**Kick-off: pneumatic stopper cylinder with roller lever**

We supply components to builders of pallet conveyors. They need a stopper cylinder that catches a loaded pallet softly, holds it at the work station, then drops to let it go. They want it in the 80 mm bore, 40 mm stroke class. Plan for 1,500 a year and a factory cost of no more than €320.

**Duty**
- Stop a 500 kg pallet arriving at 13 m/min while the conveyor keeps dragging it (friction 0.1).
- Survive a 6,000 N peak at the rollers. Pallets also arrive skewed and touch one side first.
- Damping is set by hand. One setting must serve from 5 to 60 °C.
- A stopped pallet, even a light one, must not be pushed back more than 3 mm.
- Release a waiting 500 kg pallet on 6 bar. Air may reach 10 bar. There is no electric supply.
- The stop must be able to rise while the last pallet is still overhead. For through traffic, it must be possible to disable it with the air on.

**Fit**
- It bolts down on a plate with four M12 screws on a 110 mm square. The plate is cut out for whatever hangs below.
- Footprint on the plate is at most 155 mm square, with 170 mm of depth below. The stop may overhang the footprint upstream.
- Pallet undersides run 145 to 150 mm above the plate. When released, everything must be at least 10 mm below them.
- Two G1/8 ports on one side, reachable from above the plate. The installer chooses which of four sides the pallets come from, relative to the ports.
- Customers add T-slot piston sensors and an M8 x 1 inductive sensor that sees the lever.
- One fitter lifts it into place: 7.5 kg at most.

Materials, processes and suppliers are open.

**Design reasoning**

**What the pallet does to the stop**

At 13 m/min, 500 kg carries ½ × 500 × 0.2167² = 11.7 J. The conveyor adds 0.1 × 500 × 9.81 = 490 N for as long as braking lasts. A fixed post with a rubber face that gives 2 mm would see 11.7 J / 2 mm + 490 N, or 6.3 kN as a mean. That is already over the permitted peak, so I need travel and oil.

With 20 mm of travel at the rollers, each stop takes 11.7 + 490 × 0.020 = 21.5 J, a mean of about 1.1 kN. A lever gives that travel. Its pivot sits 36 mm ahead of the rod's axis and the roller axle 55 mm above the pivot when upright. It swings through 22°.

The absorber could lie along the conveyor behind the lever. A cartridge about 90 mm long would then need a housing of its own on the head and would ride up and down with it. I put it inside the piston rod, where the space is free. The lever's heel presses a plunger on the rod's axis through 14.2 mm, with a mean force of 21.5 J / 14.2 mm = 1.5 kN. On a 19 mm oil piston that is 53 bar.

At the end of the swing the heel lands on the absorber's 40 mm head, which sits on the rod's end. The 6,000 N peak therefore bypasses the oil.

**Rod, bore and release**

The rod is 50 mm with a 36 mm bore for the cartridge. At 6 bar the 80 mm piston pushes with 3,016 N and pulls with 1,838 N.

Pulling is the harder case, because the waiting pallet leans on the raised head. Its 490 N acts 154 mm above the bush's top edge, and the piston's wear ring is 68 mm below that edge. The two side reactions add up to 490 × (222 + 154) / 68 = 2.7 kN. At a friction of 0.15 that is about 410 N. I allow 600 N with seals and rollers, still a third of the pull.

Under 6,000 N the rod's weakest section is the relief below the head's thread, 42.8 mm over a 36 mm bore. There, 6,000 × 90 / 3,844 mm³ gives 140 MPa. Tightening adds about 430 N m / (0.2 × 45 mm) = 48 kN, or 114 MPa on 421 mm². The rod is martensitic stainless steel, turned from tube, tempered to 32 HRC and ground.

**Keeping the head straight, in four directions**

A key inside the cylinder would fix the direction for good. Instead, a 12 mm guide rod stands 42 mm off the axis and runs in a slot of the head. The flange has four sockets for it, so moving the guide rod and the latch's stop bolt turns the head by quarters.

A skewed pallet braked with 1,150 N by one roller, 21 mm off centre, loads the guide rod with 1,150 × 21 / 42 = 575 N. With the head up this acts 60 mm above the flange: 575 × 60 / 168 mm³ = 205 MPa. The rod's full diameter goes 8 mm into a reamed socket, so the M8 thread only holds it down.

**Body and air**

A round tube with tie rods would need clamps for sensors and a pipe to the lower end. An extruded 6063 barrel brings six sensor slots and a rib for two air passages, which saves fittings and serves the cost target. The slots sit 16 mm off centre, where the bore curves away, and leave 4.4 mm of wall, 3.8 mm where the bore is relieved for the piston seal, and 1.7 mm at the end cap's circlip groove, outside the pressure. Both ports are in the flange's edge. The passages also open underneath as spare ports, plugged on delivery. No hose moves.

The flange would need a 2.8 kg block for about 1 kg of finished part. At 1,500 a year I cast it in a gravity die from A356 in T6 and machine the fits. A pressure die costs too much for this number. The end cap is turned and held by a circlip. Rubber cushions soften both ends of the stroke, and metal seats behind them fix it.

**Head, lever and lock**

Holder and lever have forks, ribs and pockets that would take long milling, so both are investment castings in 42CrMo4, nickel-plated. The lever is hardened to 46 HRC for its heel and lock tooth.

At the peak, the heel's reaction about 50 mm behind the pivot is 6,000 × 55 / 50 = 6.6 kN, so the pivot carries 8.9 kN. Half of that on each side, 4.7 mm from the cheek, puts 124 MPa in the 12 mm pin. The 10 mm roller axle sees 3,000 × 6.25 / 97.3 mm³ = 193 MPa. The rollers are acetal and run directly on it, with grease.

The absorber's spring and foam push back with about 12 N at the rollers, enough to move a pallet lighter than some 13 kg. So a spring-lifted pin rises behind a tooth on the lever's hub. It catches 1.5° short of home, which is 1.4 mm at the rollers, or about 2 mm with the pin's play. When the rod goes in, a bent sheet latch meets the stop bolt and pulls the pin down.

The lever also tips 35° forward from rest, so the head can rise under a departing pallet. For through traffic it is pressed 33° down by hand, and a 6 mm pin holds it there. The pin is screwed in from the side, through whichever cheek's sensor hole is free, and stands 7 mm proud until it has found its hole in the lever. A pin in the lock's place would mean taking the lever off, with hands in a head that the air can pull down with 3,063 N at 10 bar. Here they stay some 40 mm above the head's underside, clear of the gap below it.

**One setting, cold to warm**

The absorber has four orifices. Its piston covers the upper three in turn and leaves the lowest partly open. A sleeve turns over tapering grooves to throttle them, across 270°. The grooves are 0.6 mm wide and up to 1.1 mm deep, and the oil is 50 cSt silicone, whose viscosity changes far less with temperature than mineral oil's. I expect the rated pallet to need a setting near 240 to 260°.

Sleeve, tube, plunger and body are turned, and all but the body are ground where they slide. Seals, bushes, circlips, screws and the piston magnet are bought.

**Assembly and service**

Piston and rod go into the barrel, then the flange slides over the rod and takes four M10 screws. The holder, with latch and lock already on it, is screwed on to 430 N m while a splined key holds the rod. Guide rod and end cap follow.

The absorber is filled and bled on the bench, lowered in from above and locked by one set screw. The lever goes on last. With the lever off, the absorber lifts out without opening the air side.

**Check against the brief**

- Bore and stroke: met, 80 and 40 mm.
- 500 kg at 13 m/min: travel and mean force are sized for it; the stop itself is to be tested.
- 6,000 N peak: the rod holds, at about 255 MPa against a yield of some 700. With both rollers loaded, pin and axle hold too, at 124 and 193 MPa against some 345 for their steel even when annealed. One roller alone puts 385 MPa in the axle, so it must be hardened; how hard, and the pin under that load, have to be worked out. The rest of the load path, above all lever, bush and acetal wear ring, is to be tested.
- Skewed pallet: 205 MPa in the guide rod at about the mean braking force; a real stop is to be tested. Missed for a 6,000 N peak on one roller alone, which would put 3,000 N on the guide rod and bend it. The guide rod must become thicker and stand on a steel foot screwed to the flange, clear of the air passages, all worked out for 3,000 N × 60 mm = 180 N m. A deeper socket alone won't do, as the 19 mm flange also has to hold the thread below it.
- Hand setting: met, by a 40 mm knurled knob that turns 270°. One setting from 5 to 60 °C: to be tested.
- Push-back: about 2 mm against 3 once the lock has caught. It takes about 21 N to press the lever home, so pallets under some 21 kg may stop short of the lock; to be tested. Those under some 13 kg can then be pushed back too far, a miss. With a return spring of 22 N at rest it would be those under some 20 kg, so I use one of 14 N. It has to beat 5 N of seal drag and some 7 N from the lever spring, so the lever comes back slowly, which is to be tested, and there is little left to take off. If the buyer has pallets under some 13 kg, lever spring and foam must be softened too; by how much has to be worked out, and the model doesn't have it.
- Release at 6 bar: met on paper, 1,838 N against an allowed 600 N; friction to be tested.
- 10 bar: low stress in the barrel wall, 1 MPa × 40.6 / 3.8 = 11 MPa at the thinnest place under pressure, against a yield of some 170. The circlip groove, which holds the end cap against 5 kN, and tightness are to be tested.
- Pallet heights: met. At rest the roller axis stands 152 mm above the plate, 2 mm above the highest underside. Released, the top is at 131.5 mm, 13.5 mm below the lowest.
- Rising under a pallet: met; the fully tipped lever stays below 144 mm, and the lowest pallet is at 145.
- Disabling: met, as the pin goes in from the side with the air on. Once held down, the lever lies 2.7 mm below the lowest pallet.
- Mounting pattern, footprint and depth: met, M12 on 110, 138 mm square against 155 and 151 mm against 170.
- Ports, four directions and sensors: met, with two G1/8 in the flange's edge above the plate, four guide sockets, six T-slots and an M8 x 1 hole in each cheek.
- Mass: met, about 6.35 kg against 7.5.
- €320: not costed; pieces, bought parts and assembly have to be priced at 1,500 a year. The cast flange and the extruded barrel serve it.

Two weak spots stay open. The lock must stay greased: at the latch's steepest tilt the pin would bind at a friction of about 0.3. Its guide needs a self-lubricating lining, or the latch a flatter tilt. And the rated pallet uses only a narrow part of the adjuster's range; set hardest and cold, the oil pressure may reach some 170 bar. The grooves' taper must be changed to widen that part, and tube and sleeve worked out for the pressure.

The model that follows still has the 12 mm guide rod, which must change before its release.

design.py (build123d, millimetres) builds the pieces and their assembly, and ends with product, the parts list, where each made piece names the folder of its shop programs. Its other words: bodies: what moves as one, the first standing still; joins: how the copies of a body hold; joints: a tree, each at 0 in the pose drawn; holds_by: the pair that keeps a setting, or hand, or load; stops: copies that meet at the end of a range; followers: pushed along until they touch; springs: their two ends; cables: drawn only; order: each copy with the way it comes from, and how far; show: about six seconds of the product at work; stands: false if it is held, hung or bolted down; mounted: what a wall, door or bench holds; beside: lies by the product; bends: pressed aside as the other moves; part_of: the larger machine; yearly: how many are made in a year; spec: the ratings, loads, sizes and flows of such a product; drives: what moves each axis; tools: tool points with their payload. Part 1 of 3:

FILE: design.py
"""Pallet stopper cylinder, bore 80, stroke 40, with roller lever, lever lock and adjustable absorber.

The unit's own frame: Z up the rod from the flange's top face, X toward the ports, from where the pallet comes.
 Half sections are lists of (diameter, z)."""

import math

from build123d import *


def sin(degrees):
    return math.sin(math.radians(degrees))


def cos(degrees):
    return math.cos(math.radians(degrees))


def tan(degrees):
    return math.tan(math.radians(degrees))


def polar(radius, degrees):
    return radius * cos(degrees), radius * sin(degrees)


EDGE = 0.5  # broken edges and lead-ins
CAST_R, ROOT_R = 0.8, 0.5  # inside corners of the investment castings, and of hardened pins
BORE, ROD_D, STROKE = 80, 50, 40
LIFTED = 2  # as drawn, the rod stands this far above its lower stop

# Flange
FLANGE_W, FLANGE_T, FLANGE_R = 138, 19, 7
MOUNT_PITCH, MOUNT_D, MOUNT_SINK_D, MOUNT_SINK = 110, 13, 20, 6  # for ISO 4762 M12
SCREW_PITCH, SCREW_CLEAR_D, SCREW_SINK_D, SCREW_SINK = 72, 11, 17.5, 11  # for ISO 4762 M10
GUIDE_R, GUIDE_D, GUIDE_MOUTH = 42, 12, 0.3  # four reamed sockets for guide rod and stop bolt
GUIDE_SOCKET, GUIDE_THREAD, GUIDE_TAP, GUIDE_DRILL = 8, 8, 21.5, 23.5  # tapped through below the socket, outside the seals
SPIGOT_D, SPIGOT_L = 79.9, 36
SPIGOT_END = -FLANGE_T - SPIGOT_L
COVER_GROOVE_D, COVER_GROOVE_W = 76, 3.4  # for O-ring 75 x 2.5
SPIGOT_GROOVE_Z = -30  # its lower wall
RING_D, RING_T, RING_BORE, RING_PRESS = 70, 5, 56, 0.08  # holds the wiper
RING_SEAT_D, RING_LIP, RING_PLAY = 64, 1, 0.1  # it is pressed in below its lip, which leaves the sockets a wall of 4
WIPER_D, WIPER_FOOT, WIPER_H = 58, 4, 7  # for wiper 50 x 58 x 4/7
ROD_SEAL_GROOVE, ROD_SEAL_H = (58, -12.5, 5.7), 5  # closed groove for U-cup 50 x 58 x 5, so the flange takes the pressure
ROD_CLEAR_D = 50.6
BUSH_D, BUSH_L, BUSH_TOP = 55, 40, -14  # wrapped bush 50 x 55 x 40
PORT_THREAD, PORT_PITCH, PORT_CORE = 9.728, 0.907, 8.8  # G1/8, ISO 228
PORT_Y, PORT_Z, PORT_TAP, PORT_DRILL = 8.5, -9.5, 9, 11  # depths
MARK_Y, MARK_Z, MARK_D = 18.5, -11, 2.5  # a dimple beside each port
PASSAGE_X, PASSAGE_D = 47.5, 5
PASSAGE_SEAT_D, PASSAGE_SEAT = 10, 1.15  # for O-ring 7 x 1.5

# Barrel
BARREL_W, BARREL_L, BARREL_R = 95, 151, 10
BARREL_EDGE = 0.3  # breaks the cap end's outline and the mouths of its holes
RIB_H, RIB_ROOT_W, RIB_TOP_W = 7, 32, 28
SLOT_Y, SLOT_MOUTH, SLOT_W, SLOT_LIP, SLOT_DEPTH, SLOT_R = 16, 5, 6.8, 1.5, 5, 0.4  # T-slot for size 8 piston sensors
SCREW_THREAD, SCREW_CORE, SCREW_TAP = 10, 8.5, 25
CROSS_D, BALL_D = 3.95, 4
CROSS_HOLES = [(-PORT_Y, -38), (PORT_Y, -111)]  # (y, z) to the rod side and to the cap side
CROSS_RELIEF_D, CROSS_RELIEF_W, CROSS_RAMP = 81.2, 5, 2.2  # lets the piston seal pass the upper cross hole at assembly
PLUG_L, PLUG_TAP, PLUG_DRILL = 7, 8.5, 10  # the spare G1/8 ports end short of the circlip groove
CAP_SEAT_D, CAP_SUNK, CAP_COLLAR, CAP_PLAY = 82, 15, 6, 0.3  # the play leaves the circlip room to snap in
CAP_LEAD_D, CAP_LEAD = 81.4, 2.6  # 15 degree lead-in, wider than the cap's O-ring
CAP_CLIP_D, CAP_CLIP_T, CAP_CLIP_SLOT = 85.5, 2.5, 2.65  # DIN 472 82 x 2.5

# End cap and cushions
CAP_L, CAP_GROOVE_Z, CAP_POCKET_D, CAP_POCKET = 27, 11, 50, 17
CUSHION_D, CUSHION_BORE, CUSHION_T = 75, 61, 5
CUSHION_SEAT_D, CUSHION_SEAT = 62, 4.2  # the seat is the end stop, once the cushion is squeezed by 16 %
AIR_GROOVE_W, AIR_GROOVE = 4, 1.5  # lets the air past a cushion that the piston rests on
CAP_Z = -FLANGE_T - BARREL_L + CAP_SUNK

# Guide rod and stop; the rod's full diameter goes down into its socket and takes the bending, the stud only holds it in
GUIDE_L, GUIDE_SLOT_W, GUIDE_SLOT = 67, 2, 2.5
GUIDE_END, GUIDE_RELIEF = -18, (6.3, -GUIDE_SOCKET - 2, 2)
STOP_WASHER_D, STOP_WASHER_T, STOP_HEAD = 15, 2, 5.3
STOP_PILOT, STOP_BORE, STOP_BOLT_L = 6, 8.4, 20

# Piston
PISTON_D = 79.4
PISTON_Z = CAP_Z + CAP_L + LIFTED
PISTON_T = SPIGOT_END - (CAP_Z + CAP_L) - STROKE
WEAR_GROOVE = (77, 2.5, 7.2)  # diameter, lower wall, width
SEAL_GROOVE = (70, 12, 5.3)
MAGNET_GROOVE = (70, 20, 5.2)
BOSS_THREAD, FINE_PITCH, BOSS_THREAD_L = 40, 1.5, 16
BOSS_D, BOSS_TOP = 35.92, 67
BOSS_RELIEF = (37.6, PISTON_T, 3)
BOSS_GROOVE = (32.8, 56, 2.7)  # for O-ring 32 x 2
PISTON_POCKET_D, PISTON_POCKET = 50, 12
SPANNER_R, SPANNER_D, SPANNER_DEPTH = 16, 6, 6
KEY_W, KEY_L, KEY_DEPTH, KEY_LEAD = 8, 18, 6, 1.2  # takes the pressure tube's tang, either way round

# Holder; its own z = 0 is the underside of its base
HOLDER_Z, BASE_T, HOLDER_W, HOLDER_R, BASE_EDGE_R = 17, 10, 60, 1.2, 0.7
FORK_GAP, FORK_FLOOR = 30.3, 11
PIVOT_X, PIVOT_H, PIVOT_D = 36, 30, 12
CHEEK_W, CHEEK_KNEE, CHEEK_R = 28, 37, 9.5
SENSOR_H, SENSOR_THREAD = 50, 8  # M8 x 1 in both cheeks, for an inductive sensor and the hold-down pin
EXTRA_PITCH, EXTRA_H, EXTRA_THREAD, EXTRA_TAP, EXTRA_DRILL = 14, 16, 4, 7, 9  # depths
BASE_SIDE = [(-14, HOLDER_W / 2), (-25, 23), (-31, 23), (-31, 15), (-46, 15)]
GUIDE_WAY_W, GUIDE_WAY_EDGE, GUIDE_WAY_X = 12.1, 0.8, 0.6 - GUIDE_R  # the way touches the guide rod at its flanks only
NECK_THREAD, HUB_D, HUB_L, HUB_PILOT = 45, 56, 12, 7  # the hub slides over the rod's ground diameter
LATCH_X, LATCH_H, LATCH_TAP, LATCH_DRILL = 23, 5, 8, 10  # depths
SLEEVE_D, SLEEVE_SEAT, SLEEVE_MOUTH = 5, 2, 0.3  # seats for the latch sleeves
LOCK_X, LOCK_Y, LOCK_D, LOCK_BOSS_W, LOCK_BOSS_H = 38, -10.5, 7.5, 11, 14.3
RIDGE_H, LOCK_SCREW_H, SET_SCREW_H = 19.5, 14, 5
CHEEK_BACK, CHEEK_FRONT = PIVOT_X - CHEEK_W / 2, PIVOT_X + CHEEK_W / 2
PIVOT_Z = HOLDER_Z + PIVOT_H

# Piston rod
ROD_Z = PISTON_Z + PISTON_T
ROD_L = HOLDER_Z + BASE_T - ROD_Z
ROD_SHOULDER = HOLDER_Z - HUB_L + HUB_PILOT - ROD_Z
ROD_FIT_D, ROD_BORE = 49.96, 36  # f7 and H8
NECK_RELIEF = (42.8, ROD_SHOULDER, 3)
ROD_RELIEF = (40.4, BOSS_THREAD_L, 3)
FLUTE_COUNT, FLUTE_R, FLUTE_D, FLUTE_DEPTH = 6, 16.5, 6, 6  # for the splined key that holds the rod while piston and holder are screwed on

# Lever, drawn as pressed home, about its pivot: points are (x, z)
BRAKING, TIPPING = 22, 35
LEVER_W, WEB_GAP, LEVER_R = 29.5, 12, 0.6
AXLE_X, AXLE_H, AXLE_D, TIP_R = 8, 55, 10, 9.5
NOSE_H, BRIDGE_LOW, BRIDGE_HIGH = 8, 33, 38
HEEL_SLOPE, HEEL_DROP, HEEL_X, HEEL_LAND, BACK_SLOPE = 12, 1, -56, -11, 46
HEEL_STOCK, HEEL_CUTTER_D, HEEL_CUT_END = 1, 12, 22  # land and slope are milled, to this far from the pivot
CAM_R, CAM_END, HUB_BACK_R, NOTCH_H = 15, 10, 12, -11.5
TOOTH_X, TOOTH_R = 3.3, 0.7  # as cast: the far web's tooth is the tipping stop, the near web's is milled for the lock
TOOTH_H = -math.sqrt(CAM_R**2 - TOOTH_X**2)
TOOTH_CENTRE = (TOOTH_X + TOOTH_R, -math.sqrt((CAM_R - TOOTH_R) ** 2 - (TOOTH_X + TOOTH_R) ** 2))
RIDGE_X = PIVOT_X + TOOTH_CENTRE[0] * cos(BRAKING + TIPPING) + TOOTH_CENTRE[1] * sin(BRAKING + TIPPING) - TOOTH_R
LOCKED, FLANK_CUTTER_D = 1.5, 3  # locked, the lever stands this many degrees short of home
HELD, HOLD_HOLE_D = 33, 6.3  # the hold-down pin keeps it tipped this far, 2 under the lowest pallet
HOLD_HOLE = polar(SENSOR_H - PIVOT_H, 90 + BRAKING + HELD)  # in line with the cheeks' sensor holes when so tipped
SPRING_WALL_X, SPRING_WALL_END = -9.5, -5
LEVER_BUSH_D, LEVER_BUSH_L = 14, 8  # wrapped bush 12 x 14 x 8
HEEL_HOLE, HEEL_HOLE_D = (-24, -1.5), 3
LEVER_POCKETS = [  # outline, corner radius, depth
    ([(-44, -2.6), (-12, 3.6), (-3, 12), (0, 25), (-6.3, 36.4)], 1.5, 6),
    ([(3, 23.5), (15, 23.5), (15, 44), (-1, 44), (-3, 35)], 1.2, 2.5),
    ([(2, 13.2), (15, 13.2), (15, 19.5), (2, 19.5)], 1.2, 2.5),
]

# Pins and rollers
PIVOT_L, AXLE_L, PIN_PLAY = 71, 63, 0.03
CLIP_T, CLIP_SLOT, CLIP_12_D, CLIP_10_D, CLIP_GRIP = 1, 1.1, 11.5, 9.6, 0.08  # DIN 471; the ring grips the groove's floor
ROLLER_D, ROLLER_W, ROLLER_BORE, ROLLER_R, ROLLER_Y = 25, 12, 10.1, 1.5, 15
WASHER_D, WASHER_BORE, WASHER_T = 16, 10.1, 1.2  # DIN 988 S 10 x 16
PIVOT_CLIP_Y = HOLDER_W / 2 + 0.4
AXLE_CLIP_Y = ROLLER_Y + ROLLER_W + WASHER_T + 0.2

# Hold-down pin, screwed into a sensor hole from outside; its own z = 0 is the outside of its head
HOLD_D, HOLD_L, HOLD_HEAD_D, HOLD_HEAD = 6, 36, 16, 8
HOLD_THREAD_FROM, HOLD_THREAD_TO = 11, 19

# Latch, drawn level about its pivot: points are (x, z)
LATCH_TILT, LATCH_T, LATCH_Y, LATCH_BEND = 19, 2, 36.7, 3
LATCH_TOP, LATCH_FRONT, LATCH_BACK, LATCH_WAIST, LATCH_RELIEF = 3.6, 24.5, -29, -4.5, -2.4
BAR_BACK, BAR_LOW, TONGUE_X, TONGUE_W = 10, -8.5, 28, 21
BAR_BULGE = [(BAR_BACK, -3), (7, -12.5), (7, -18), (BAR_BACK, -26)]  # (x, y): widens the bar behind the slot, clear of the hub
LEG_X, FOOT_Y, EAR_X = -20.5, 44, -4
LATCH_HOLE_D, HOOK_HOLE, HOOK_HOLE_D = 5.2, (12.5, 1.3), 1.6
LOCK_SLOT_X, LOCK_SLOT_L, LOCK_SLOT_W = 18.2, 11.8, 5
LATCH_OVER = 4.2  # how much further it tilts with the rod fully in
LATCH_Z = HOLDER_Z + LATCH_H
FOOT_LOW = (STOP_WASHER_T + STOP_HEAD - LATCH_Z + LEG_X * sin(LATCH_TILT)) / cos(LATCH_TILT)
SLEEVE_BORE, SLEEVE_HEAD_D, SLEEVE_HEAD, SLEEVE_PLAY, LATCH_PLAY = 3.1, 6.5, 1.2, 0.04, 0.3
SLEEVE_Y = HOLDER_W / 2 - SLEEVE_SEAT
SLEEVE_L = LATCH_Y + LATCH_PLAY - SLEEVE_Y
LATCH_SCREW_L, LATCH_WASHERS = 16, [(6, 0.5), (5.5, 0.7)]  # diameter and thickness of its captive plain and spring washers

# Lock pin; its own z = 0 is the top of the foot, which the latch pulls down
LOCK_WAY_D, LOCK_PLAY, LOCK_CLEAR, LOCK_EDGE = 4, 0.08, 0.5, 0.2
LOCK_PIN_D = LOCK_WAY_D - LOCK_PLAY
LOCK_TAPER, LOCK_TAPER_L = 5, 3  # eases the release, and is too slight to be pushed out
LOCK_FOOT_D, LOCK_FOOT, LOCK_BALL_R = 7, 2, 4.5  # ball-faced, so that the tilting latch pulls through the pin's axis
LOCK_BALL = math.sqrt(LOCK_BALL_R**2 - LOCK_SLOT_W**2 / 4)  # from the ball's centre to the slot's edges
SNAP_D, SNAP_WIRE, SNAP_GAP, SNAP_GROOVE_D, SNAP_GROOVE_R, SNAP_DOWN = 4, 0.8, 1, 3.2, 0.5, 4.3  # DIN 7993 A4
COLLAR_D, COLLAR_L, COLLAR_BORE, COLLAR_ROOF = LOCK_D - 0.05, 5, 6.1, 1.5  # guides the pin close under the tooth, and covers the spring
FERRULE_D, FERRULE_T, FERRULE_SPIGOT, FERRULE_PRESS = 9, 2.5, 3, 0.04  # the lock guide leads the pin down to the latch, and seats the spring
FERRULE_EDGE = Vector(LOCK_X - FERRULE_D / 2 - LATCH_X, LATCH_H + FERRULE_T)
LATCH_REST = math.degrees(math.acos(-(BAR_LOW + LATCH_T) / FERRULE_EDGE.length) - math.atan2(FERRULE_EDGE.X, FERRULE_EDGE.Y))  # its tilt against the guide


def foot_z(tilt):
    """Height of the foot's top, with the latch tilted by that angle."""
    return LATCH_Z + (BAR_LOW - LOCK_BALL) / cos(tilt) - (LOCK_X - LATCH_X) * tan(tilt) + LOCK_BALL


LOCK_Z = foot_z(LATCH_TILT)
LOCK_OVER = LOCK_Z - foot_z(LATCH_TILT + LATCH_OVER)
LOCK_TOP = PIVOT_Z - CAM_R - LOCK_CLEAR - LOCK_Z
LOCK_RISE = NOTCH_H + CAM_R + LOCK_CLEAR
SNAP_Z = LOCK_TOP - SNAP_DOWN
COLLAR_Z = LOCK_Z + SNAP_Z + EDGE - SNAP_WIRE / 2 / sin(45) - COLLAR_L
LOCK_SPRING_D, LOCK_SPRING_WIRE, LOCK_SPRING_COILS, LOCK_SPRING_FREE = 5.7, 0.4, 7.5, 17  # 0.9 to 2 N, 200 to 470 MPa
LOCK_SPRING_L = COLLAR_Z + COLLAR_L - COLLAR_ROOF - HOLDER_Z

# Absorber body; its own z = 0 is its lower end
KNOB_D, KNOB_H, KNURL_FROM = 40, 9, 1.5  # the diamond knurl is rolled on, and drawn plain
BODY_D, BODY_Z, BODY_FLOOR = 35.95, -56, 8
BODY_SEAT = HOLDER_Z + BASE_T - BODY_Z
BODY_L = BODY_SEAT + KNOB_H
MOUTH_D = 30
MOUTH_DEPTH, GLAND_PLAY, OIL_ROOM_D = 7.5, 0.3, 28  # the gland's O-ring passes the circlip groove untouched
GLAND_LEAD_D, STEM_LEAD_D, SEAL_LEAD = 29, 13.2, 20  # the O-rings' lead-ins: mouths and slope
BODY_CLIP_T, BODY_CLIP_GROOVE = 1.2, (31.4, BODY_L - 3.2, 1.3)  # DIN 472 30 x 1.2
METER_D, METER_SEAT, METER_L, METER_PRESS, METER_HOLE_D = 27, 10, 52, 0.06, 2
METER_RELIEF_D = 24.2  # where the press fit closes the sleeve's bore
DOWEL_D, DOWEL_L, DOWEL_H, DOWEL_HOLE_D, DOWEL_SUNK = 3, 4, 3, 2.98, 0.1  # the adjuster's stop, in line with the sleeve's holes
ADJUST, STEM_D = 270, 12

# Pressure tube; its own z = 0 stands on the body's floor
TUBE_D, TUBE_BORE, TUBE_L, TUBE_FLOOR, TUBE_PLAY, STEM_PLAY = 24, 19, 56, 25, 0.03, 0.05
REBATE_R, REBATE_H = 10, 5  # the dowel's way round the tube's foot
SPRING_POCKET_D, SPRING_POCKET_FLOOR = 13, 3
STEM_END, TANG_L, TANG_W, TANG_LEAD = -16, 5.5, KEY_W - 0.1, 1
BLEED_D, BLEED_BALL_D, BLEED_THREAD, BLEED_CORE, BLEED_TAP, BLEED_DRILL = 2, 3, 4, 3.3, 7.4, 8.5  # lets air and spare oil out at filling
STEM_GROOVE = (9.6, -5, 2)  # for O-ring 9.5 x 1.5
STEM_CLIP_GROOVE = (CLIP_12_D, -BODY_FLOOR - CLIP_SLOT, CLIP_SLOT)
# Narrow, deep grooves and silicone oil let one setting hold from 5 to 60 C
ORIFICE_D, SPIRAL_W, SPIRAL_DEEP, SPIRAL_SHALLOW = 1, 0.6, 1.1, 0.15
ORIFICES = [31.5 + 3.5 * k for k in range(4)]  # the lowest stays open to the end of the stroke
TUBE_Z = BODY_Z + BODY_FLOOR

# Plunger; its own z = 0 is the face that the return spring bears on
DOME_R, THRUST_D, THRUST_H = 30, 15, 3.5  # the shallow dome spreads the braking force on the heel
THRUST_STUD_D, THRUST_STUD, THRUST_PRESS, THRUST_MOUTH_D = 6, 7, 0.035, 7.4
PLUNGER_D, PLUNGER_Z, NOSE_D, NOSE_L, HEAD_L = 10, -6, 11.9, 4, 8
PLUNGER_PLAY = 0.05  # 0.03 after hard chrome
PILOT_D, PILOT_L = 9.2, 10
NOSE_GROOVE = (CLIP_12_D, 1.2, CLIP_SLOT)
CHECK_D, CHECK_BORE, CHECK_T = 18, 12.06, 0.5  # DIN 988 shim that shuts the refill holes
CHECK_LIFT = NOSE_L - NOSE_GROOVE[1] - CLIP_T - CHECK_T
REFILL_R, REFILL_D, REFILL_COUNT = 7.4, 1.8, 6
# With 5 N of seal drag and 4 N from the accumulator, 21 N at the rollers press the lever home
RETURN_D, RETURN_WIRE, RETURN_COILS, RETURN_FREE = 12, 1, 17, 70  # 14 to 20 N, 440 to 640 MPa
RETURN_L = PLUNGER_Z - TUBE_Z - SPRING_POCKET_FLOOR


def dome_top(lever):
    """Height of the thrust bolt's dome under the heel, with the lever pressed by that angle."""
    slope = BRAKING - HEEL_SLOPE - lever
    return PIVOT_Z + (PIVOT_X * sin(slope) - HEEL_DROP - DOME_R) / cos(slope) + DOME_R


PLUNGER_L = dome_top(0) - THRUST_H - PLUNGER_Z
PLUNGER_STROKE = dome_top(0) - dome_top(BRAKING)

# Absorber gland; its own z = 0 is the end of its neck, which stops the plunger
GLAND_Z = PLUNGER_Z + NOSE_L + HEAD_L
GLAND_NECK_D, GLAND_NECK, GLAND_D = 14, 15, 27.95
RETAINER_D, RETAINER_BORE, RETAINER_T = 29.9, 15, 2
GLAND_L = BODY_Z + BODY_CLIP_GROOVE[1] - RETAINER_T - GLAND_Z
GLAND_FLANGE = BODY_Z + BODY_L - MOUTH_DEPTH + GLAND_PLAY - GLAND_Z
GLAND_GROOVE = (25.6, GLAND_NECK + 2, 2)  # for O-ring 25 x 1.5
LIP_SEAL_D, LIP_SEAL_H = 18, 5.5
FOAM_D, FOAM_BORE, FOAM_T = 27.5, 13.6, 6

# Torsion springs: wire, coil radius, pitch, whole turns, and the degrees by which they are wound up as fitted
LEVER_WIRE, LEVER_COIL_R, LEVER_COIL_PITCH, LEVER_TURNS, LEVER_PRELOAD = 1.4, 7.7, 1.7, 5, 90
LEVER_LEG, LEVER_HOOK_R, LEVER_HOOK, LEVER_TAIL, LEVER_OVERHANG = 19, 3, 75, 5, 1
LATCH_WIRE, LATCH_COIL_R, LATCH_COIL_PITCH, LATCH_TURNS, LATCH_PRELOAD = 0.7, 3.3, 0.8, 4, 55
LATCH_HOOK_R, LATCH_TAIL, LATCH_THROUGH, LATCH_ANCHOR_X = 1.2, 1.8, 1.5, 14


# Sketches that several pieces use


def half_section(points):
    with BuildSketch(Plane.XZ) as section:
        with BuildLine():
            Polyline([(d / 2, z) for d, z in points], close=True)
        make_face()
    return section.sketch


def groove_section(groove, to_d):
    d, z, width = groove
    return half_section([(d, z), (to_d, z), (to_d, z + width), (d, z + width)])


def drilling(d, depth, plane, point=140):
    """Half section of a blind hole that goes into the plane, with the drill's point."""
    tip = d / 2 * cos(point / 2) / sin(point / 2)
    return plane.location * half_section([(0, 0), (d, 0), (d, -depth), (0, -depth - tip)])


def tapping(thread, tapped, core, drilled, plane):
    """Half section of a blind tapped hole that goes into the plane."""
    tip = core / 2 * cos(70) / sin(70)
    return plane.location * half_section([(0, 0), (thread, 0), (thread, -tapped), (core, -tapped), (core, -drilled), (0, -drilled - tip)])


def normal(plane):
    return Axis(plane.origin, plane.z_dir)


def square(pitch):
    return [(x * pitch / 2, y * pitch / 2) for x, y in ((1, 1), (-1, 1), (-1, -1), (1, -1))]


def ring_outline(d, bore, length, edge):
    return [(bore + 2 * edge, 0), (d - 2 * edge, 0), (d, edge), (d, length - edge), (d - 2 * edge, length),
            (bore + 2 * edge, length), (bore, length - edge), (bore, edge)]


# Fixed body

GUIDE_HOLES = [polar(GUIDE_R, 90 * k) for k in range(4)]
FLANGE_UPPER_BORE = [(RING_D, 0), (RING_D, -RING_LIP), (RING_SEAT_D + 2 * EDGE, -RING_LIP), (RING_SEAT_D, -RING_LIP - EDGE),
                     (RING_SEAT_D, -RING_T), (ROD_CLEAR_D, -RING_T)]
FLANGE_LOWER_BORE = [(BUSH_D + 1, SPIGOT_END), (BUSH_D, SPIGOT_END + 1), (BUSH_D, BUSH_TOP), (ROD_CLEAR_D, BUSH_TOP)]
SPIGOT = [(SPIGOT_D - 2, SPIGOT_END), (SPIGOT_D, SPIGOT_END + 2), (SPIGOT_D, -FLANGE_T)]
SPIGOT_GROOVE = (COVER_GROOVE_D, SPIGOT_GROOVE_Z, COVER_GROOVE_W)
PORT_DEPTH = FLANGE_W / 2 - PASSAGE_X + PASSAGE_D / 2


def make_flange():
    with BuildPart() as flange:
        with BuildSketch():
            RectangleRounded(FLANGE_W, FLANGE_W, FLANGE_R)
        extrude(amount=-FLANGE_T)
        chamfer(flange.edges().filter_by(Plane.XY), EDGE)
        revolve(half_section([(0, SPIGOT_END), *SPIGOT, (0, -FLANGE_T)]), Axis.Z)
        revolve(groove_section(SPIGOT_GROOVE, BORE), Axis.Z, mode=Mode.SUBTRACT)
        revolve(half_section([(0, 0), *FLANGE_UPPER_BORE, *FLANGE_LOWER_BORE[::-1], (0, SPIGOT_END)]), Axis.Z, mode=Mode.SUBTRACT)
        revolve(groove_section(ROD_SEAL_GROOVE, ROD_D), Axis.Z, mode=Mode.SUBTRACT)
        with Locations((0, 0, SPIGOT_END)):
            Box(2 * BORE, AIR_GROOVE_W, 2 * AIR_GROOVE, mode=Mode.SUBTRACT)
        with Locations(square(MOUNT_PITCH)):
            CounterBoreHole(MOUNT_D / 2, MOUNT_SINK_D / 2, MOUNT_SINK, FLANGE_T)
            CounterSinkHole(MOUNT_D / 2, MOUNT_SINK_D / 2 + EDGE, FLANGE_T, 90)
        with Locations(Plane((0, 0, -FLANGE_T), z_dir=(0, 0, -1))):  # the mounting holes' lower mouths
            with Locations(square(MOUNT_PITCH)):
                CounterSinkHole(MOUNT_D / 2, MOUNT_D / 2 + EDGE, FLANGE_T, 90)
        with Locations(square(SCREW_PITCH)):
            CounterBoreHole(SCREW_CLEAR_D / 2, SCREW_SINK_D / 2, SCREW_SINK, FLANGE_T)
            CounterSinkHole(SCREW_CLEAR_D / 2, SCREW_SINK_D / 2 + EDGE, FLANGE_T, 90)
        for x, y in GUIDE_HOLES:
            face = Plane((x, y, 0))
            revolve(tapping(GUIDE_THREAD, GUIDE_TAP, 6.8, GUIDE_DRILL, face), normal(face), mode=Mode.SUBTRACT)
        with Locations(GUIDE_HOLES):
            CounterSinkHole(GUIDE_D / 2, GUIDE_D / 2 + GUIDE_MOUTH, GUIDE_SOCKET, 90)
        for side in (-1, 1):
            face = Plane((FLANGE_W / 2, side * PORT_Y, PORT_Z), z_dir=(1, 0, 0))
            revolve(tapping(PORT_THREAD, PORT_TAP, PORT_CORE, PORT_DRILL, face), normal(face), mode=Mode.SUBTRACT)
            revolve(drilling(PASSAGE_D, PORT_DEPTH, face), normal(face), mode=Mode.SUBTRACT)
            with Locations(face):
                CounterSinkHole(PORT_CORE / 2, PORT_THREAD / 2 + EDGE, PORT_TAP, 90)
            face = Plane((FLANGE_W / 2, side * MARK_Y, MARK_Z), z_dir=(1, 0, 0))
            revolve(face.location * half_section([(0, 0), (MARK_D, 0), (0, -MARK_D / 2)]), normal(face), mode=Mode.SUBTRACT)
            face = Plane((PASSAGE_X, side * PORT_Y, -FLANGE_T), z_dir=(0, 0, -1))
            revolve(drilling(PASSAGE_D - 1, FLANGE_T + PORT_Z, face), normal(face), mode=Mode.SUBTRACT)
            with Locations(face):
                Hole(PASSAGE_SEAT_D / 2, PASSAGE_SEAT)
    return flange.part


CAP_SEAT_END = CAP_SUNK + CAP_COLLAR - EDGE + CAP_PLAY - BARREL_L
CAP_LEAD_Z = CAP_SEAT_END + (CAP_SEAT_D - CAP_LEAD_D) / 2
BARREL_BORE = [(CAP_SEAT_D + 2 * EDGE, -BARREL_L), (CAP_SEAT_D, -BARREL_L + EDGE), (CAP_SEAT_D, CAP_SEAT_END),
               (CAP_LEAD_D, CAP_LEAD_Z), (BORE, CAP_LEAD_Z + CAP_LEAD), (BORE, -CAP_LEAD), (CAP_LEAD_D, 0)]
CROSS_RELIEF = [(d, CROSS_HOLES[0][1] + side * (CROSS_RELIEF_W / 2 + ramp))
                for d, side, ramp in ((BORE, -1, CROSS_RAMP), (CROSS_RELIEF_D, -1, 0), (CROSS_RELIEF_D, 1, 0), (BORE, 1, CROSS_RAMP))]
CAP_CLIP_GROOVE = (CAP_CLIP_D, CAP_Z + FLANGE_T - CAP_CLIP_SLOT, CAP_CLIP_SLOT)
RIB_X = BARREL_W / 2 + RIB_H


def barrel_profile():
    """The extruded section, without its holes."""
    with BuildSketch() as profile:
        RectangleRounded(BARREL_W, BARREL_W, BARREL_R)
        Polygon((BARREL_W / 2, -RIB_ROOT_W / 2), (RIB_X, -RIB_TOP_W / 2), (RIB_X, RIB_TOP_W / 2), (BARREL_W / 2, RIB_ROOT_W / 2), align=None)
        fillet(profile.vertices().group_by(Axis.X)[-1], 1)
        with PolarLocations(BARREL_W / 2, 3, 90, 270):
            with Locations((0, -SLOT_Y), (0, SLOT_Y)):
                Rectangle(2 * SLOT_LIP + 1, SLOT_MOUTH, mode=Mode.SUBTRACT)
                with Locations((-(SLOT_DEPTH + SLOT_LIP) / 2, 0)):
                    Rectangle(SLOT_DEPTH - SLOT_LIP, SLOT_W, mode=Mode.SUBTRACT)
        fillet(profile.vertices().filter_by(lambda v: abs(min(abs(v.X), abs(v.Y)) - SLOT_Y) < SLOT_W and v.X < BARREL_W / 2 - 1), SLOT_R)
    return profile.sketch


def make_barrel():
    with BuildPart() as barrel:
        extrude(barrel_profile(), amount=BARREL_L, dir=(0, 0, -1))
        chamfer(barrel.edges().group_by(Axis.Z)[0], BARREL_EDGE)
        revolve(half_section([(0, -BARREL_L), *BARREL_BORE[:-2], *CROSS_RELIEF, *BARREL_BORE[-2:], (0, 0)]), Axis.Z, mode=Mode.SUBTRACT)
        revolve(groove_section(CAP_CLIP_GROOVE, BORE), Axis.Z, mode=Mode.SUBTRACT)
        with Locations(square(SCREW_PITCH)):
            Hole(SCREW_CORE / 2)
            Hole(SCREW_THREAD / 2, SCREW_TAP)
        with Locations((PASSAGE_X, -PORT_Y), (PASSAGE_X, PORT_Y)):
            Hole(PASSAGE_D / 2)
        for y, z in CROSS_HOLES:
            face = Plane((PASSAGE_X, y, -BARREL_L), z_dir=(0, 0, -1))
            revolve(tapping(PORT_THREAD, PLUG_TAP, PORT_CORE, PLUG_DRILL, face), normal(face), mode=Mode.SUBTRACT)
            with Locations(Plane((RIB_X, y, z), z_dir=(1, 0, 0))):
                Hole(CROSS_D / 2, RIB_X - BORE / 2 + 3)
            with Locations(face):
                CounterSinkHole(PORT_CORE / 2, PORT_THREAD / 2 + BARREL_EDGE, PLUG_TAP, 90)
        with Locations(Plane((0, 0, -BARREL_L), z_dir=(0, 0, -1))):
            with Locations(square(SCREW_PITCH)):
                CounterSinkHole(SCREW_CORE / 2, SCREW_CORE / 2 + BARREL_EDGE, BARREL_L, 90)
    return barrel.part


CAP_SHOULDER = CAP_L - CUSHION_SEAT
CAP_OUTSIDE = [(CUSHION_SEAT_D - 2 * EDGE, CAP_L), (CUSHION_SEAT_D, CAP_L - EDGE), (CUSHION_SEAT_D, CAP_SHOULDER),
               (SPIGOT_D - 2, CAP_SHOULDER), (SPIGOT_D, CAP_SHOULDER - 2), (SPIGOT_D, CAP_COLLAR), (CAP_SEAT_D - 0.1 - 2 * EDGE, CAP_COLLAR),
               (CAP_SEAT_D - 0.1, CAP_COLLAR - EDGE), (CAP_SEAT_D - 0.1, EDGE), (CAP_SEAT_D - 0.1 - 2 * EDGE, 0)]
CAP_INSIDE = [(CAP_POCKET_D + 2 * EDGE, CAP_L), (CAP_POCKET_D, CAP_L - EDGE), (CAP_POCKET_D, CAP_L - CAP_POCKET)]
CAP_GROOVE = (COVER_GROOVE_D, CAP_GROOVE_Z, COVER_GROOVE_W)


def make_end_cap():
    with BuildPart() as cap:
        revolve(half_section([(0, CAP_L), *CAP_OUTSIDE, (0, 0)]), Axis.Z)
        revolve(half_section([(0, CAP_L), *CAP_INSIDE, (0, CAP_L - CAP_POCKET)]), Axis.Z, mode=Mode.SUBTRACT)
        revolve(groove_section(CAP_GROOVE, BORE), Axis.Z, mode=Mode.SUBTRACT)
    return cap.part


def make_ring(d, bore, thickness):
    with BuildPart() as ring:
        with BuildSketch():
            Circle(d / 2)
            Circle(bore / 2, mode=Mode.SUBTRACT)
        extrude(amount=thickness)
    return ring.part


def make_cushion():
    return make_ring(CUSHION_D, CUSHION_BORE, CUSHION_T)


RING_FIT_D, RING_LIP_Z = RING_SEAT_D + RING_PRESS, RING_T - RING_LIP + RING_PLAY
RING_OUTSIDE = [(RING_FIT_D - 2 * EDGE, 0), (RING_FIT_D, EDGE), (RING_FIT_D, RING_LIP_Z), (RING_D - RING_PLAY, RING_LIP_Z),
                (RING_D - RING_PLAY, RING_T - EDGE), (RING_D - RING_PLAY - 2 * EDGE, RING_T)]
RING_INSIDE = [(WIPER_D + 2 * EDGE, 0), (WIPER_D, EDGE), (WIPER_D, WIPER_FOOT), (RING_BORE, WIPER_FOOT), (RING_BORE, RING_T - EDGE), (RING_BORE + 2 * EDGE, RING_T)]


def make_gland_ring():
    with BuildPart() as ring:
        revolve(half_section([*RING_OUTSIDE, *RING_INSIDE[::-1]]), Axis.Z)
    return ring.part


GUIDE_FIT_D = GUIDE_D - 0.03
GUIDE_OUTSIDE = [(GUIDE_THREAD - 2, GUIDE_END), (GUIDE_THREAD, GUIDE_END + 1), (GUIDE_THREAD, -GUIDE_SOCKET), (GUIDE_FIT_D - 2 * EDGE, -GUIDE_SOCKET),
                 (GUIDE_FIT_D, EDGE - GUIDE_SOCKET), (GUIDE_FIT_D, GUIDE_L - EDGE), (GUIDE_FIT_D - 2 * EDGE, GUIDE_L)]


def make_guide_rod():
    with BuildPart() as rod:
        revolve(half_section([(0, GUIDE_END), *GUIDE_OUTSIDE, (0, GUIDE_L)]), Axis.Z)
        revolve(groove_section(GUIDE_RELIEF, GUIDE_D), Axis.Z, mode=Mode.SUBTRACT)
        with Locations((0, 0, GUIDE_L)):
            Box(GUIDE_SLOT_W, 2 * GUIDE_D, 2 * GUIDE_SLOT, mode=Mode.SUBTRACT)
    return rod.part


STOP_OUTSIDE = [(GUIDE_D - 0.1 - 2 * EDGE, -STOP_PILOT), (GUIDE_D - 0.1, EDGE - STOP_PILOT), (GUIDE_D - 0.1, 0), (STOP_WASHER_D, 0), (STOP_WASHER_D, STOP_WASHER_T)]


def make_stop_washer():
    """Stands in a guide rod's socket and carries the stop bolt's head."""
    with BuildPart() as washer:
        revolve(half_section([(STOP_BORE, -STOP_PILOT), *STOP_OUTSIDE, (STOP_BORE, STOP_WASHER_T)]), Axis.Z)
    return washer.part


# Lifting group

PISTON_SHOULDER = PISTON_T - CUSHION_SEAT
PISTON_OUTSIDE = [(BOSS_D - 2, BOSS_TOP), (BOSS_D, BOSS_TOP - 2), (BOSS_D, PISTON_T + BOSS_THREAD_L),
                  (BOSS_THREAD, PISTON_T + BOSS_THREAD_L - 2), (BOSS_THREAD, PISTON_T), (CUSHION_SEAT_D - 2 * EDGE, PISTON_T),
                  (CUSHION_SEAT_D, PISTON_T - EDGE), (CUSHION_SEAT_D, PISTON_SHOULDER), (PISTON_D - 2 * EDGE, PISTON_SHOULDER),
                  (PISTON_D, PISTON_SHOULDER - EDGE), (PISTON_D, EDGE), (PISTON_D - 2 * EDGE, 0)]
PISTON_INSIDE = [(PISTON_POCKET_D + 2 * EDGE, 0), (PISTON_POCKET_D, EDGE), (PISTON_POCKET_D, PISTON_POCKET)]


def make_piston():
    with BuildPart() as piston:
        revolve(half_section([(0, BOSS_TOP), *PISTON_OUTSIDE, *PISTON_INSIDE, (0, PISTON_POCKET)]), Axis.Z)
        for groove in (WEAR_GROOVE, SEAL_GROOVE, MAGNET_GROOVE, BOSS_RELIEF, BOSS_GROOVE):
            revolve(groove_section(groove, BORE), Axis.Z, mode=Mode.SUBTRACT)
        with BuildSketch(Plane.XY.offset(BOSS_TOP)):
            SlotOverall(KEY_L, KEY_W)
        extrude(amount=-KEY_DEPTH, mode=Mode.SUBTRACT)
        chamfer(piston.faces().sort_by(Axis.Z)[-1].inner_wires()[0].edges(), KEY_LEAD)
        Box(2 * BORE, AIR_GROOVE_W, 2 * AIR_GROOVE, mode=Mode.SUBTRACT)
        for side in (-1, 1):
            face = Plane((0, side * SPANNER_R, PISTON_POCKET), z_dir=(0, 0, -1))
            revolve(drilling(SPANNER_D, SPANNER_DEPTH, face), normal(face), mode=Mode.SUBTRACT)
    return piston.part


ROD_OUTSIDE = [(NECK_THREAD - 2, ROD_L), (NECK_THREAD, ROD_L - 1), (NECK_THREAD, ROD_SHOULDER), (ROD_FIT_D - 1, ROD_SHOULDER),
               (ROD_FIT_D, ROD_SHOULDER - 1.5), (ROD_FIT_D, EDGE), (ROD_FIT_D - 2 * EDGE, 0)]
ROD_INSIDE = [(BOSS_THREAD + 1, 0), (BOSS_THREAD, EDGE), (BOSS_THREAD, BOSS_THREAD_L + ROD_RELIEF[2]),
              (ROD_BORE + 1.5, BOSS_THREAD_L + ROD_RELIEF[2]), (ROD_BORE, BOSS_THREAD_L + ROD_RELIEF[2] + 2.5), (ROD_BORE, ROD_L - EDGE),
              (ROD_BORE + 2 * EDGE, ROD_L)]


def make_piston_rod():
    with BuildPart() as rod:
        revolve(half_section(ROD_OUTSIDE + ROD_INSIDE), Axis.Z)
        revolve(groove_section(NECK_RELIEF, ROD_D), Axis.Z, mode=Mode.SUBTRACT)
        revolve(groove_section(ROD_RELIEF, ROD_BORE), Axis.Z, mode=Mode.SUBTRACT)
        with Locations((0, 0, ROD_L)):
            with PolarLocations(FLUTE_R, FLUTE_COUNT):
                Hole(FLUTE_D / 2, FLUTE_DEPTH)
    return rod.part


def base_outline():
    with BuildSketch() as base:
        side = [(CHEEK_BACK + 2 * HOLDER_R, HOLDER_W / 2), *BASE_SIDE]
        Polygon(*side, *[(x, -y) for x, y in side[::-1]], align=None)
        fillet(base.vertices().filter_by(lambda v: abs(v.X - BASE_SIDE[0][0]) < 0.01), 20)
        fillet(base.vertices().filter_by(lambda v: v.X < BASE_SIDE[1][0] + 0.01), HOLDER_R)
    return base.sketch


def cheek_outline():
    with BuildSketch(Plane.XZ) as cheek:
        with Locations((PIVOT_X, SENSOR_H)):
            tip = Circle(CHEEK_R, mode=Mode.PRIVATE)
        knee = Vector(CHEEK_W / 2, CHEEK_KNEE - SENSOR_H)
        x, z = polar(CHEEK_R, math.degrees(math.atan2(knee.Y, knee.X) + math.acos(CHEEK_R / knee.length)))
        Polygon((CHEEK_BACK, 0), (CHEEK_FRONT, 0), (CHEEK_FRONT, CHEEK_KNEE), (PIVOT_X + x, SENSOR_H + z),
                (PIVOT_X - x, SENSOR_H + z), (CHEEK_BACK, CHEEK_KNEE), align=None)
        add(tip)
        fillet(cheek.vertices().filter_by(lambda v: abs(v.Y - CHEEK_KNEE) < 0.01), 15)
    return cheek.sketch


def make_holder_casting(stock=0):
    """The holder as cast, with stock on the hub's end; its holes are cut afterwards."""
    with BuildPart() as holder:
        extrude(cheek_outline(), amount=HOLDER_W / 2, both=True)
        fillet([e for e in holder.edges() if abs(e.center().Y) > HOLDER_W / 2 - 0.01 and e.center().Z > 0.01], HOLDER_R)
        with BuildSketch(Plane.YZ):
            with Locations((0, RIDGE_H)):
                Rectangle(FORK_GAP, 2 * SENSOR_H, align=(Align.CENTER, Align.MIN))
        extrude(amount=CHEEK_FRONT, mode=Mode.SUBTRACT)
        with BuildSketch(Plane.YZ.offset(RIDGE_X)) as gap:
            with Locations((0, FORK_FLOOR)):
                Rectangle(FORK_GAP, SENSOR_H, align=(Align.CENTER, Align.MIN))
            fillet(gap.vertices().group_by(Axis.Y)[0], 1)
        extrude(amount=CHEEK_W, mode=Mode.SUBTRACT)
        with BuildSketch() as boss:
            Polygon((RIDGE_X - 1, -FORK_GAP / 2 - 1), (LOCK_X + LOCK_BOSS_W / 2, -FORK_GAP / 2 - 1), (LOCK_X + LOCK_BOSS_W / 2, LOCK_Y + LOCK_BOSS_W / 2),
                    (RIDGE_X - 1, LOCK_Y + LOCK_BOSS_W / 2), align=None)
            fillet(boss.vertices().group_by(Axis.X)[-1].sort_by(Axis.Y)[-1], LOCK_BOSS_W / 2 - 1)
        extrude(amount=LOCK_BOSS_H)
        fork = holder.edges().filter_by(lambda e: abs(e.center().Y) < FORK_GAP / 2 + 0.01 and BASE_T < e.center().Z < RIDGE_H + 0.01)
        fillet(fork.filter_by(lambda e: e.is_interior), CAST_R)
        with BuildPart() as base:
            extrude(base_outline(), amount=BASE_T)
            fillet(base.edges().group_by(Axis.Z)[-1].filter_by(lambda e: e.center().X < CHEEK_BACK), BASE_EDGE_R)
        Cylinder(HUB_D / 2, HUB_L + stock, align=(Align.CENTER, Align.CENTER, Align.MAX))
        fillet(holder.edges(Select.LAST).filter_by(GeomType.CIRCLE).filter_by(lambda e: abs(e.radius - HUB_D / 2) < 0.01).group_by(Axis.Z)[-1], CAST_R)
    return holder.part


HOLDER_BORE = [(ROD_D + 2 * EDGE, -HUB_L), (ROD_D, EDGE - HUB_L), (ROD_D, HUB_PILOT - HUB_L), (NECK_THREAD + EDGE, HUB_PILOT - HUB_L),
               (NECK_THREAD, HUB_PILOT - HUB_L + EDGE / 2), (NECK_THREAD, BASE_T)]
EXTRA_HOLES = [(PIVOT_X - EXTRA_PITCH / 2, EXTRA_H), (PIVOT_X + EXTRA_PITCH / 2, EXTRA_H)]


def make_holder():
    with BuildPart() as holder:
        add(make_holder_casting())
        revolve(half_section([(0, -HUB_L), *HOLDER_BORE, (0, BASE_T)]), Axis.Z, mode=Mode.SUBTRACT)
        with BuildSketch():
            with Locations((GUIDE_WAY_X - GUIDE_D / 2, 0)):
                SlotCenterToCenter(GUIDE_D, GUIDE_WAY_W)
        extrude(amount=BASE_T, mode=Mode.SUBTRACT)
        with BuildSketch(Plane.XY.offset(BASE_T)):
            with Locations((GUIDE_WAY_X - GUIDE_D / 2, 0)):
                SlotCenterToCenter(GUIDE_D, GUIDE_WAY_W + 2 * GUIDE_WAY_EDGE)
        extrude(amount=-GUIDE_WAY_EDGE, taper=45, mode=Mode.SUBTRACT)
        with Locations((LOCK_X, LOCK_Y, LOCK_BOSS_H)):
            Hole(LOCK_D / 2, LOCK_BOSS_H)
        with BuildSketch(Plane.XZ):
            with Locations((PIVOT_X, PIVOT_H)):
                Circle(PIVOT_D / 2)
            with Locations((PIVOT_X, SENSOR_H)):
                Circle(SENSOR_THREAD / 2)
        extrude(amount=HOLDER_W / 2, both=True, mode=Mode.SUBTRACT)
        for side in (-1, 1):
            with Locations(Plane((PIVOT_X, side * HOLDER_W / 2, PIVOT_H), z_dir=(0, side, 0))):
                CounterSinkHole(PIVOT_D / 2 - 1, PIVOT_D / 2 + 0.3, 2, 90)
            with Locations(Plane((PIVOT_X, side * HOLDER_W / 2, SENSOR_H), z_dir=(0, side, 0))):
                CounterSinkHole(SENSOR_THREAD / 2 - 1, SENSOR_THREAD / 2 + EDGE, 2, 90)
            face = Plane((LATCH_X, side * HOLDER_W / 2, LATCH_H), z_dir=(0, side, 0))
            revolve(tapping(3, LATCH_TAP, 2.5, LATCH_DRILL, face), normal(face), mode=Mode.SUBTRACT)
            with Locations(face):
                CounterSinkHole(SLEEVE_D / 2, SLEEVE_D / 2 + SLEEVE_MOUTH, SLEEVE_SEAT, 90)
        for x, z in EXTRA_HOLES:
            face = Plane((x, -HOLDER_W / 2, z), z_dir=(0, -1, 0))
            revolve(tapping(EXTRA_THREAD, EXTRA_TAP, 3.3, EXTRA_DRILL, face), normal(face), mode=Mode.SUBTRACT)
            with Locations(face):
                CounterSinkHole(EXTRA_THREAD / 2 - 1, EXTRA_THREAD / 2 + EDGE, 2, 90)
        with BuildSketch(Plane.XZ):  # M5 for the set screw on the rod's thread
            with Locations((0, SET_SCREW_H)):
                Circle(2.5)
        extrude(amount=-HOLDER_W / 2, mode=Mode.SUBTRACT)
        with BuildSketch(Plane.YZ):  # M4 for the absorber's lock screw
            with Locations((0, LOCK_SCREW_H)):
                Circle(2)
        extrude(amount=RIDGE_X, mode=Mode.SUBTRACT)
    return holder.part


# Lever


def lever_outline():
    """As cast, with stock on the heel."""
    land, drop = HEEL_LAND - HEEL_STOCK, HEEL_DROP + HEEL_STOCK
    land_x = (land * cos(HEEL_SLOPE) + drop) / sin(HEEL_SLOPE)
    shoulder = (HEEL_X + (BRIDGE_HIGH - land) / tan(BACK_SLOPE), BRIDGE_HIGH)
    reach = Vector(shoulder[0] - AXLE_X, shoulder[1] - AXLE_H)
    x, z = polar(TIP_R, math.degrees(math.atan2(reach.Y, reach.X) - math.acos(TIP_R / reach.length)))
    root = polar(HUB_BACK_R, 180 + HEEL_SLOPE + math.degrees(math.asin(drop / HUB_BACK_R)))
    notch = (-math.sqrt(HUB_BACK_R**2 - NOTCH_H**2), NOTCH_H)
    with BuildSketch(Plane.XZ) as outline:
        with BuildLine():
            Polyline((AXLE_X + x, AXLE_H + z), shoulder, (HEEL_X, land), (land_x, land), root)
            RadiusArc(root, notch, -HUB_BACK_R)
            Polyline(notch, (TOOTH_X, NOTCH_H), (TOOTH_X, TOOTH_H))
            RadiusArc((TOOTH_X, TOOTH_H), polar(CAM_R, CAM_END), -CAM_R)
            Polyline(polar(CAM_R, CAM_END), (AXLE_X + TIP_R, NOSE_H), (AXLE_X + TIP_R, AXLE_H))
            ThreePointArc((AXLE_X + TIP_R, AXLE_H), (AXLE_X, AXLE_H + TIP_R), (AXLE_X + x, AXLE_H + z))
        make_face()
        for corner, radius in (((HEEL_X, land), 2), ((land_x, land), 4), (shoulder, 8), (root, 3), ((AXLE_X + TIP_R, NOSE_H), 4),
                               (polar(CAM_R, CAM_END), 4), (notch, 4), ((TOOTH_X, NOTCH_H), CAST_R), ((TOOTH_X, TOOTH_H), TOOTH_R)):
            fillet(outline.vertices().sort_by_distance(corner)[0], radius)
    return outline.sketch


def web_gaps():
    """What lies between the webs: the room for the spring, and the fork at the tip."""
    front = AXLE_X + TIP_R + 1
    with BuildPart() as gaps:
        with BuildSketch(Plane.XZ):
            Polygon((-CAM_R, -CAM_R - 1), (front, -CAM_R - 1), (front, BRIDGE_LOW), (0, BRIDGE_LOW), (SPRING_WALL_X, BRIDGE_LOW + SPRING_WALL_X),
                    (SPRING_WALL_X, SPRING_WALL_END), (-CAM_R, SPRING_WALL_END), align=None)
            Polygon((SPRING_WALL_X, BRIDGE_HIGH), (front, BRIDGE_HIGH), (front, AXLE_H + TIP_R + 1), (SPRING_WALL_X, AXLE_H + TIP_R + 1), align=None)
        extrude(amount=WEB_GAP / 2, both=True)
        fillet(gaps.edges().filter_by(lambda e: e.center().X < front - 0.01), CAST_R)
    return gaps.part


def make_lever_casting():
    with BuildPart() as lever:
        extrude(lever_outline(), amount=LEVER_W / 2, both=True)
        fillet(lever.edges().filter_by(lambda e: abs(e.center().Y) > LEVER_W / 2 - 0.01), LEVER_R)
        add(web_gaps(), mode=Mode.SUBTRACT)
        for side in (-1, 1):
            for points, radius, depth in LEVER_POCKETS:
                with BuildSketch(Plane.XZ.offset(side * LEVER_W / 2)) as pocket:
                    Polygon(*points, align=None)
                    fillet(pocket.vertices(), radius)
                extrude(amount=-side * depth, mode=Mode.SUBTRACT)
                fillet(lever.edges(Select.LAST).filter_by(lambda e: abs(abs(e.center().Y) - LEVER_W / 2 + depth) < 0.01), CAST_R)
    return lever.part


# Middle lines of the cutters: along the heel's slope, along its land, and up the tooth's flank, which lies flat on the lock pin's taper when locked
SLOPE_CUT = [Vector(-along, -HEEL_DROP - HEEL_CUTTER_D / 2).rotate(Axis.Z, HEEL_SLOPE) for along in (HEEL_CUT_END, -HEEL_X)]
LAND_CUT = [Vector(x, HEEL_LAND - HEEL_CUTTER_D / 2) for x in (SLOPE_CUT[0].X, HEEL_X)]
TAPER_FOOT = Vector(LOCK_X - PIVOT_X + LOCK_PIN_D / 2, NOTCH_H - LOCK_TAPER_L)

FLANK_CUT = [(TAPER_FOOT + Vector(-FLANK_CUTTER_D / 2, up).rotate(Axis.Z, LOCK_TAPER)).rotate(Axis.Z, LOCKED) for up in (-FLANK_CUTTER_D, LOCK_TAPER_L)]


def make_lever():
    with BuildPart() as lever:
        add(make_lever_casting())
        with BuildSketch(Plane.XZ):
            for start, end in (SLOPE_CUT, LAND_CUT):
                SlotCenterPoint((start + end) / 2, end, HEEL_CUTTER_D)
        extrude(amount=LEVER_W, both=True, mode=Mode.SUBTRACT)
        with BuildSketch(Plane.XZ):
            SlotCenterPoint((FLANK_CUT[0] + FLANK_CUT[1]) / 2, FLANK_CUT[1], FLANK_CUTTER_D)
        extrude(amount=LEVER_W, mode=Mode.SUBTRACT)
        for side in (-1, 1):  # the hold-down pin's hole, from the floors of the heel's pockets
            with Locations(Plane((HOLD_HOLE[0], side * (LEVER_W / 2 - LEVER_POCKETS[0][2]), HOLD_HOLE[1]), z_dir=(0, side, 0))):
                CounterSinkHole(HOLD_HOLE_D / 2, HOLD_HOLE_D / 2 + EDGE, LEVER_W, 90)
        for (x, z), d in (((0, 0), LEVER_BUSH_D), ((AXLE_X, AXLE_H), AXLE_D), (HEEL_HOLE, HEEL_HOLE_D)):
            for side in (-1, 1):
                with Locations(Plane((x, side * LEVER_W / 2, z), z_dir=(0, side, 0))):
                    CounterSinkHole(d / 2, d / 2 + 0.3, LEVER_W, 90)
    return lever.part


def pin_outside(d, length):
    d -= PIN_PLAY
    return [(d - 2 * EDGE, length / 2), (d, length / 2 - EDGE), (d, EDGE - length / 2), (d - 2 * EDGE, -length / 2)]


def clip_grooves(d, y):
    return [(d, y - (CLIP_SLOT - CLIP_T), CLIP_SLOT), (d, -y - CLIP_T, CLIP_SLOT)]


def make_pin(d, length, groove_d, clip_y):
    with BuildPart() as pin:
        revolve(half_section([(0, length / 2), *pin_outside(d, length), (0, -length / 2)]), Axis.Z)
        for groove in clip_grooves(groove_d, clip_y):
            revolve(groove_section(groove, d), Axis.Z, mode=Mode.SUBTRACT)
    return pin.part


def make_pivot_pin():
    return make_pin(PIVOT_D, PIVOT_L, CLIP_12_D, PIVOT_CLIP_Y)


def make_roller_axle():
    return make_pin(AXLE_D, AXLE_L, CLIP_10_D, AXLE_CLIP_Y)


def make_roller():
    with BuildPart() as roller:
        Cylinder(ROLLER_D / 2, ROLLER_W, align=(Align.CENTER, Align.CENTER, Align.MIN))
        fillet(roller.edges().filter_by(GeomType.CIRCLE), ROLLER_R)
        Hole(ROLLER_BORE / 2)
        chamfer(roller.edges().filter_by(GeomType.CIRCLE).filter_by(lambda e: abs(e.radius - ROLLER_BORE / 2) < 0.01), 0.3)
    return roller.part


# Lock

BEND_OUT = LATCH_BEND + LATCH_T
SIDE_PLATE = [(LATCH_FRONT, BAR_LOW + BEND_OUT), (LATCH_FRONT, LATCH_TOP), (LATCH_BACK, LATCH_TOP), (LATCH_BACK, FOOT_LOW + BEND_OUT),
              (LEG_X, FOOT_LOW + BEND_OUT), (LEG_X, -9), (-6, LATCH_WAIST - 0.3), (BAR_BACK, LATCH_RELIEF), (BAR_BACK, BAR_LOW + BEND_OUT)]
SIDE_RADII = {1: 2, 2: 5, 5: 3, 6: 10, 7: 0.8}
EAR_PLATE = [(LATCH_FRONT, BAR_LOW + BEND_OUT), (LATCH_FRONT, 0), (BAR_BACK - 4, LATCH_TOP + EDGE), (EAR_X, LATCH_TOP + EDGE),
             (EAR_X, LATCH_WAIST - 0.3), (BAR_BACK, LATCH_RELIEF), (BAR_BACK, BAR_LOW + BEND_OUT)]
EAR_RADII = {1: 1, 2: 5, 3: 3.5, 4: 3.5, 5: 0.8}
BAR_Y = LATCH_Y - BEND_OUT
CROSSBAR = [(BAR_BACK, -BAR_Y), (LATCH_FRONT, -BAR_Y), (LATCH_FRONT, LOCK_Y - TONGUE_W / 2 - 2), (TONGUE_X, LOCK_Y - TONGUE_W / 2),
            (TONGUE_X, LOCK_Y + TONGUE_W / 2 - 2), (LATCH_FRONT, LOCK_Y + TONGUE_W / 2), (LATCH_FRONT, BAR_Y), (BAR_BACK, BAR_Y), *BAR_BULGE]
CROSSBAR_RADII = {2: 2, 3: 1, 4: 1, 5: 2, 8: 8, 9: 8, 10: 8, 11: 8}
FOOT_PLATE = [(LATCH_BACK, -LATCH_Y - LATCH_BEND), (LATCH_BACK, -FOOT_Y), (LEG_X, -FOOT_Y), (LEG_X, -LATCH_Y - LATCH_BEND)]
FOOT_RADII = {1: 1, 2: 2}


def rounded_outline(points, radii, plane=Plane.XY):
    with BuildSketch(plane) as outline:
        with BuildLine():
            Polyline(points, close=True)
        make_face()
        for corner, radius in radii.items():
            fillet(outline.vertices().sort_by_distance(points[corner])[0], radius)
    return outline.sketch


def bend_section(x, y, z, side):
    """A quarter ring below (y, z), toward that side."""
    with BuildSketch(Plane.YZ.offset(x)) as bend:
        with Locations((y, z)):
            Circle(BEND_OUT)
            Circle(LATCH_BEND, mode=Mode.SUBTRACT)
            Rectangle(BEND_OUT, BEND_OUT, align=(Align.MIN if side > 0 else Align.MAX, Align.MAX), mode=Mode.INTERSECT)
    return bend.sketch


def make_latch():
    with BuildPart() as latch:
        extrude(rounded_outline(CROSSBAR, CROSSBAR_RADII, Plane.XY.offset(BAR_LOW)), LATCH_T, dir=(0, 0, 1))
        for side in (-1, 1):
            extrude(bend_section(BAR_BACK, side * BAR_Y, BAR_LOW + BEND_OUT, side), LATCH_FRONT - BAR_BACK, dir=(1, 0, 0))
        extrude(rounded_outline(SIDE_PLATE, SIDE_RADII, Plane.XZ.offset(LATCH_Y)), LATCH_T, dir=(0, 1, 0))
        extrude(rounded_outline(EAR_PLATE, EAR_RADII, Plane.XZ.offset(-LATCH_Y)), LATCH_T, dir=(0, -1, 0))
        extrude(bend_section(LATCH_BACK, -LATCH_Y - LATCH_BEND, FOOT_LOW + BEND_OUT, 1), LEG_X - LATCH_BACK, dir=(1, 0, 0))
        extrude(rounded_outline(FOOT_PLATE, FOOT_RADII, Plane.XY.offset(FOOT_LOW)), LATCH_T, dir=(0, 0, 1))
        with BuildSketch(Plane.XZ):
            Circle(LATCH_HOLE_D / 2)
        extrude(amount=LATCH_Y, both=True, mode=Mode.SUBTRACT)
        with BuildSketch(Plane.XZ):
            with Locations(HOOK_HOLE):
                Circle(HOOK_HOLE_D / 2)
        extrude(amount=LATCH_Y, mode=Mode.SUBTRACT)
        with BuildSketch(Plane.XY.offset(BAR_LOW)):
            with Locations((LOCK_SLOT_X, LOCK_Y)):
                SlotOverall(LOCK_SLOT_L, LOCK_SLOT_W)
        extrude(amount=LATCH_T, mode=Mode.SUBTRACT)
    return latch.part


SLEEVE_FIT_D = SLEEVE_D - SLEEVE_PLAY
SLEEVE_OUTSIDE = [(SLEEVE_FIT_D - 0.5, 0), (SLEEVE_FIT_D, 0.4), (SLEEVE_FIT_D, SLEEVE_L), (SLEEVE_HEAD_D, SLEEVE_L), (SLEEVE_HEAD_D, SLEEVE_L + SLEEVE_HEAD)]


def make_latch_sleeve():
    """Goes in from outside, through latch and spring, to the floor of its seat."""
    with BuildPart() as sleeve:
        revolve(half_section([(SLEEVE_BORE, 0), *SLEEVE_OUTSIDE, (SLEEVE_BORE, SLEEVE_L + SLEEVE_HEAD)]), Axis.Z)
    return sleeve.part


LOCK_FOOT_RIM = math.sqrt(LOCK_BALL_R**2 - LOCK_FOOT_D**2 / 4) - LOCK_BALL
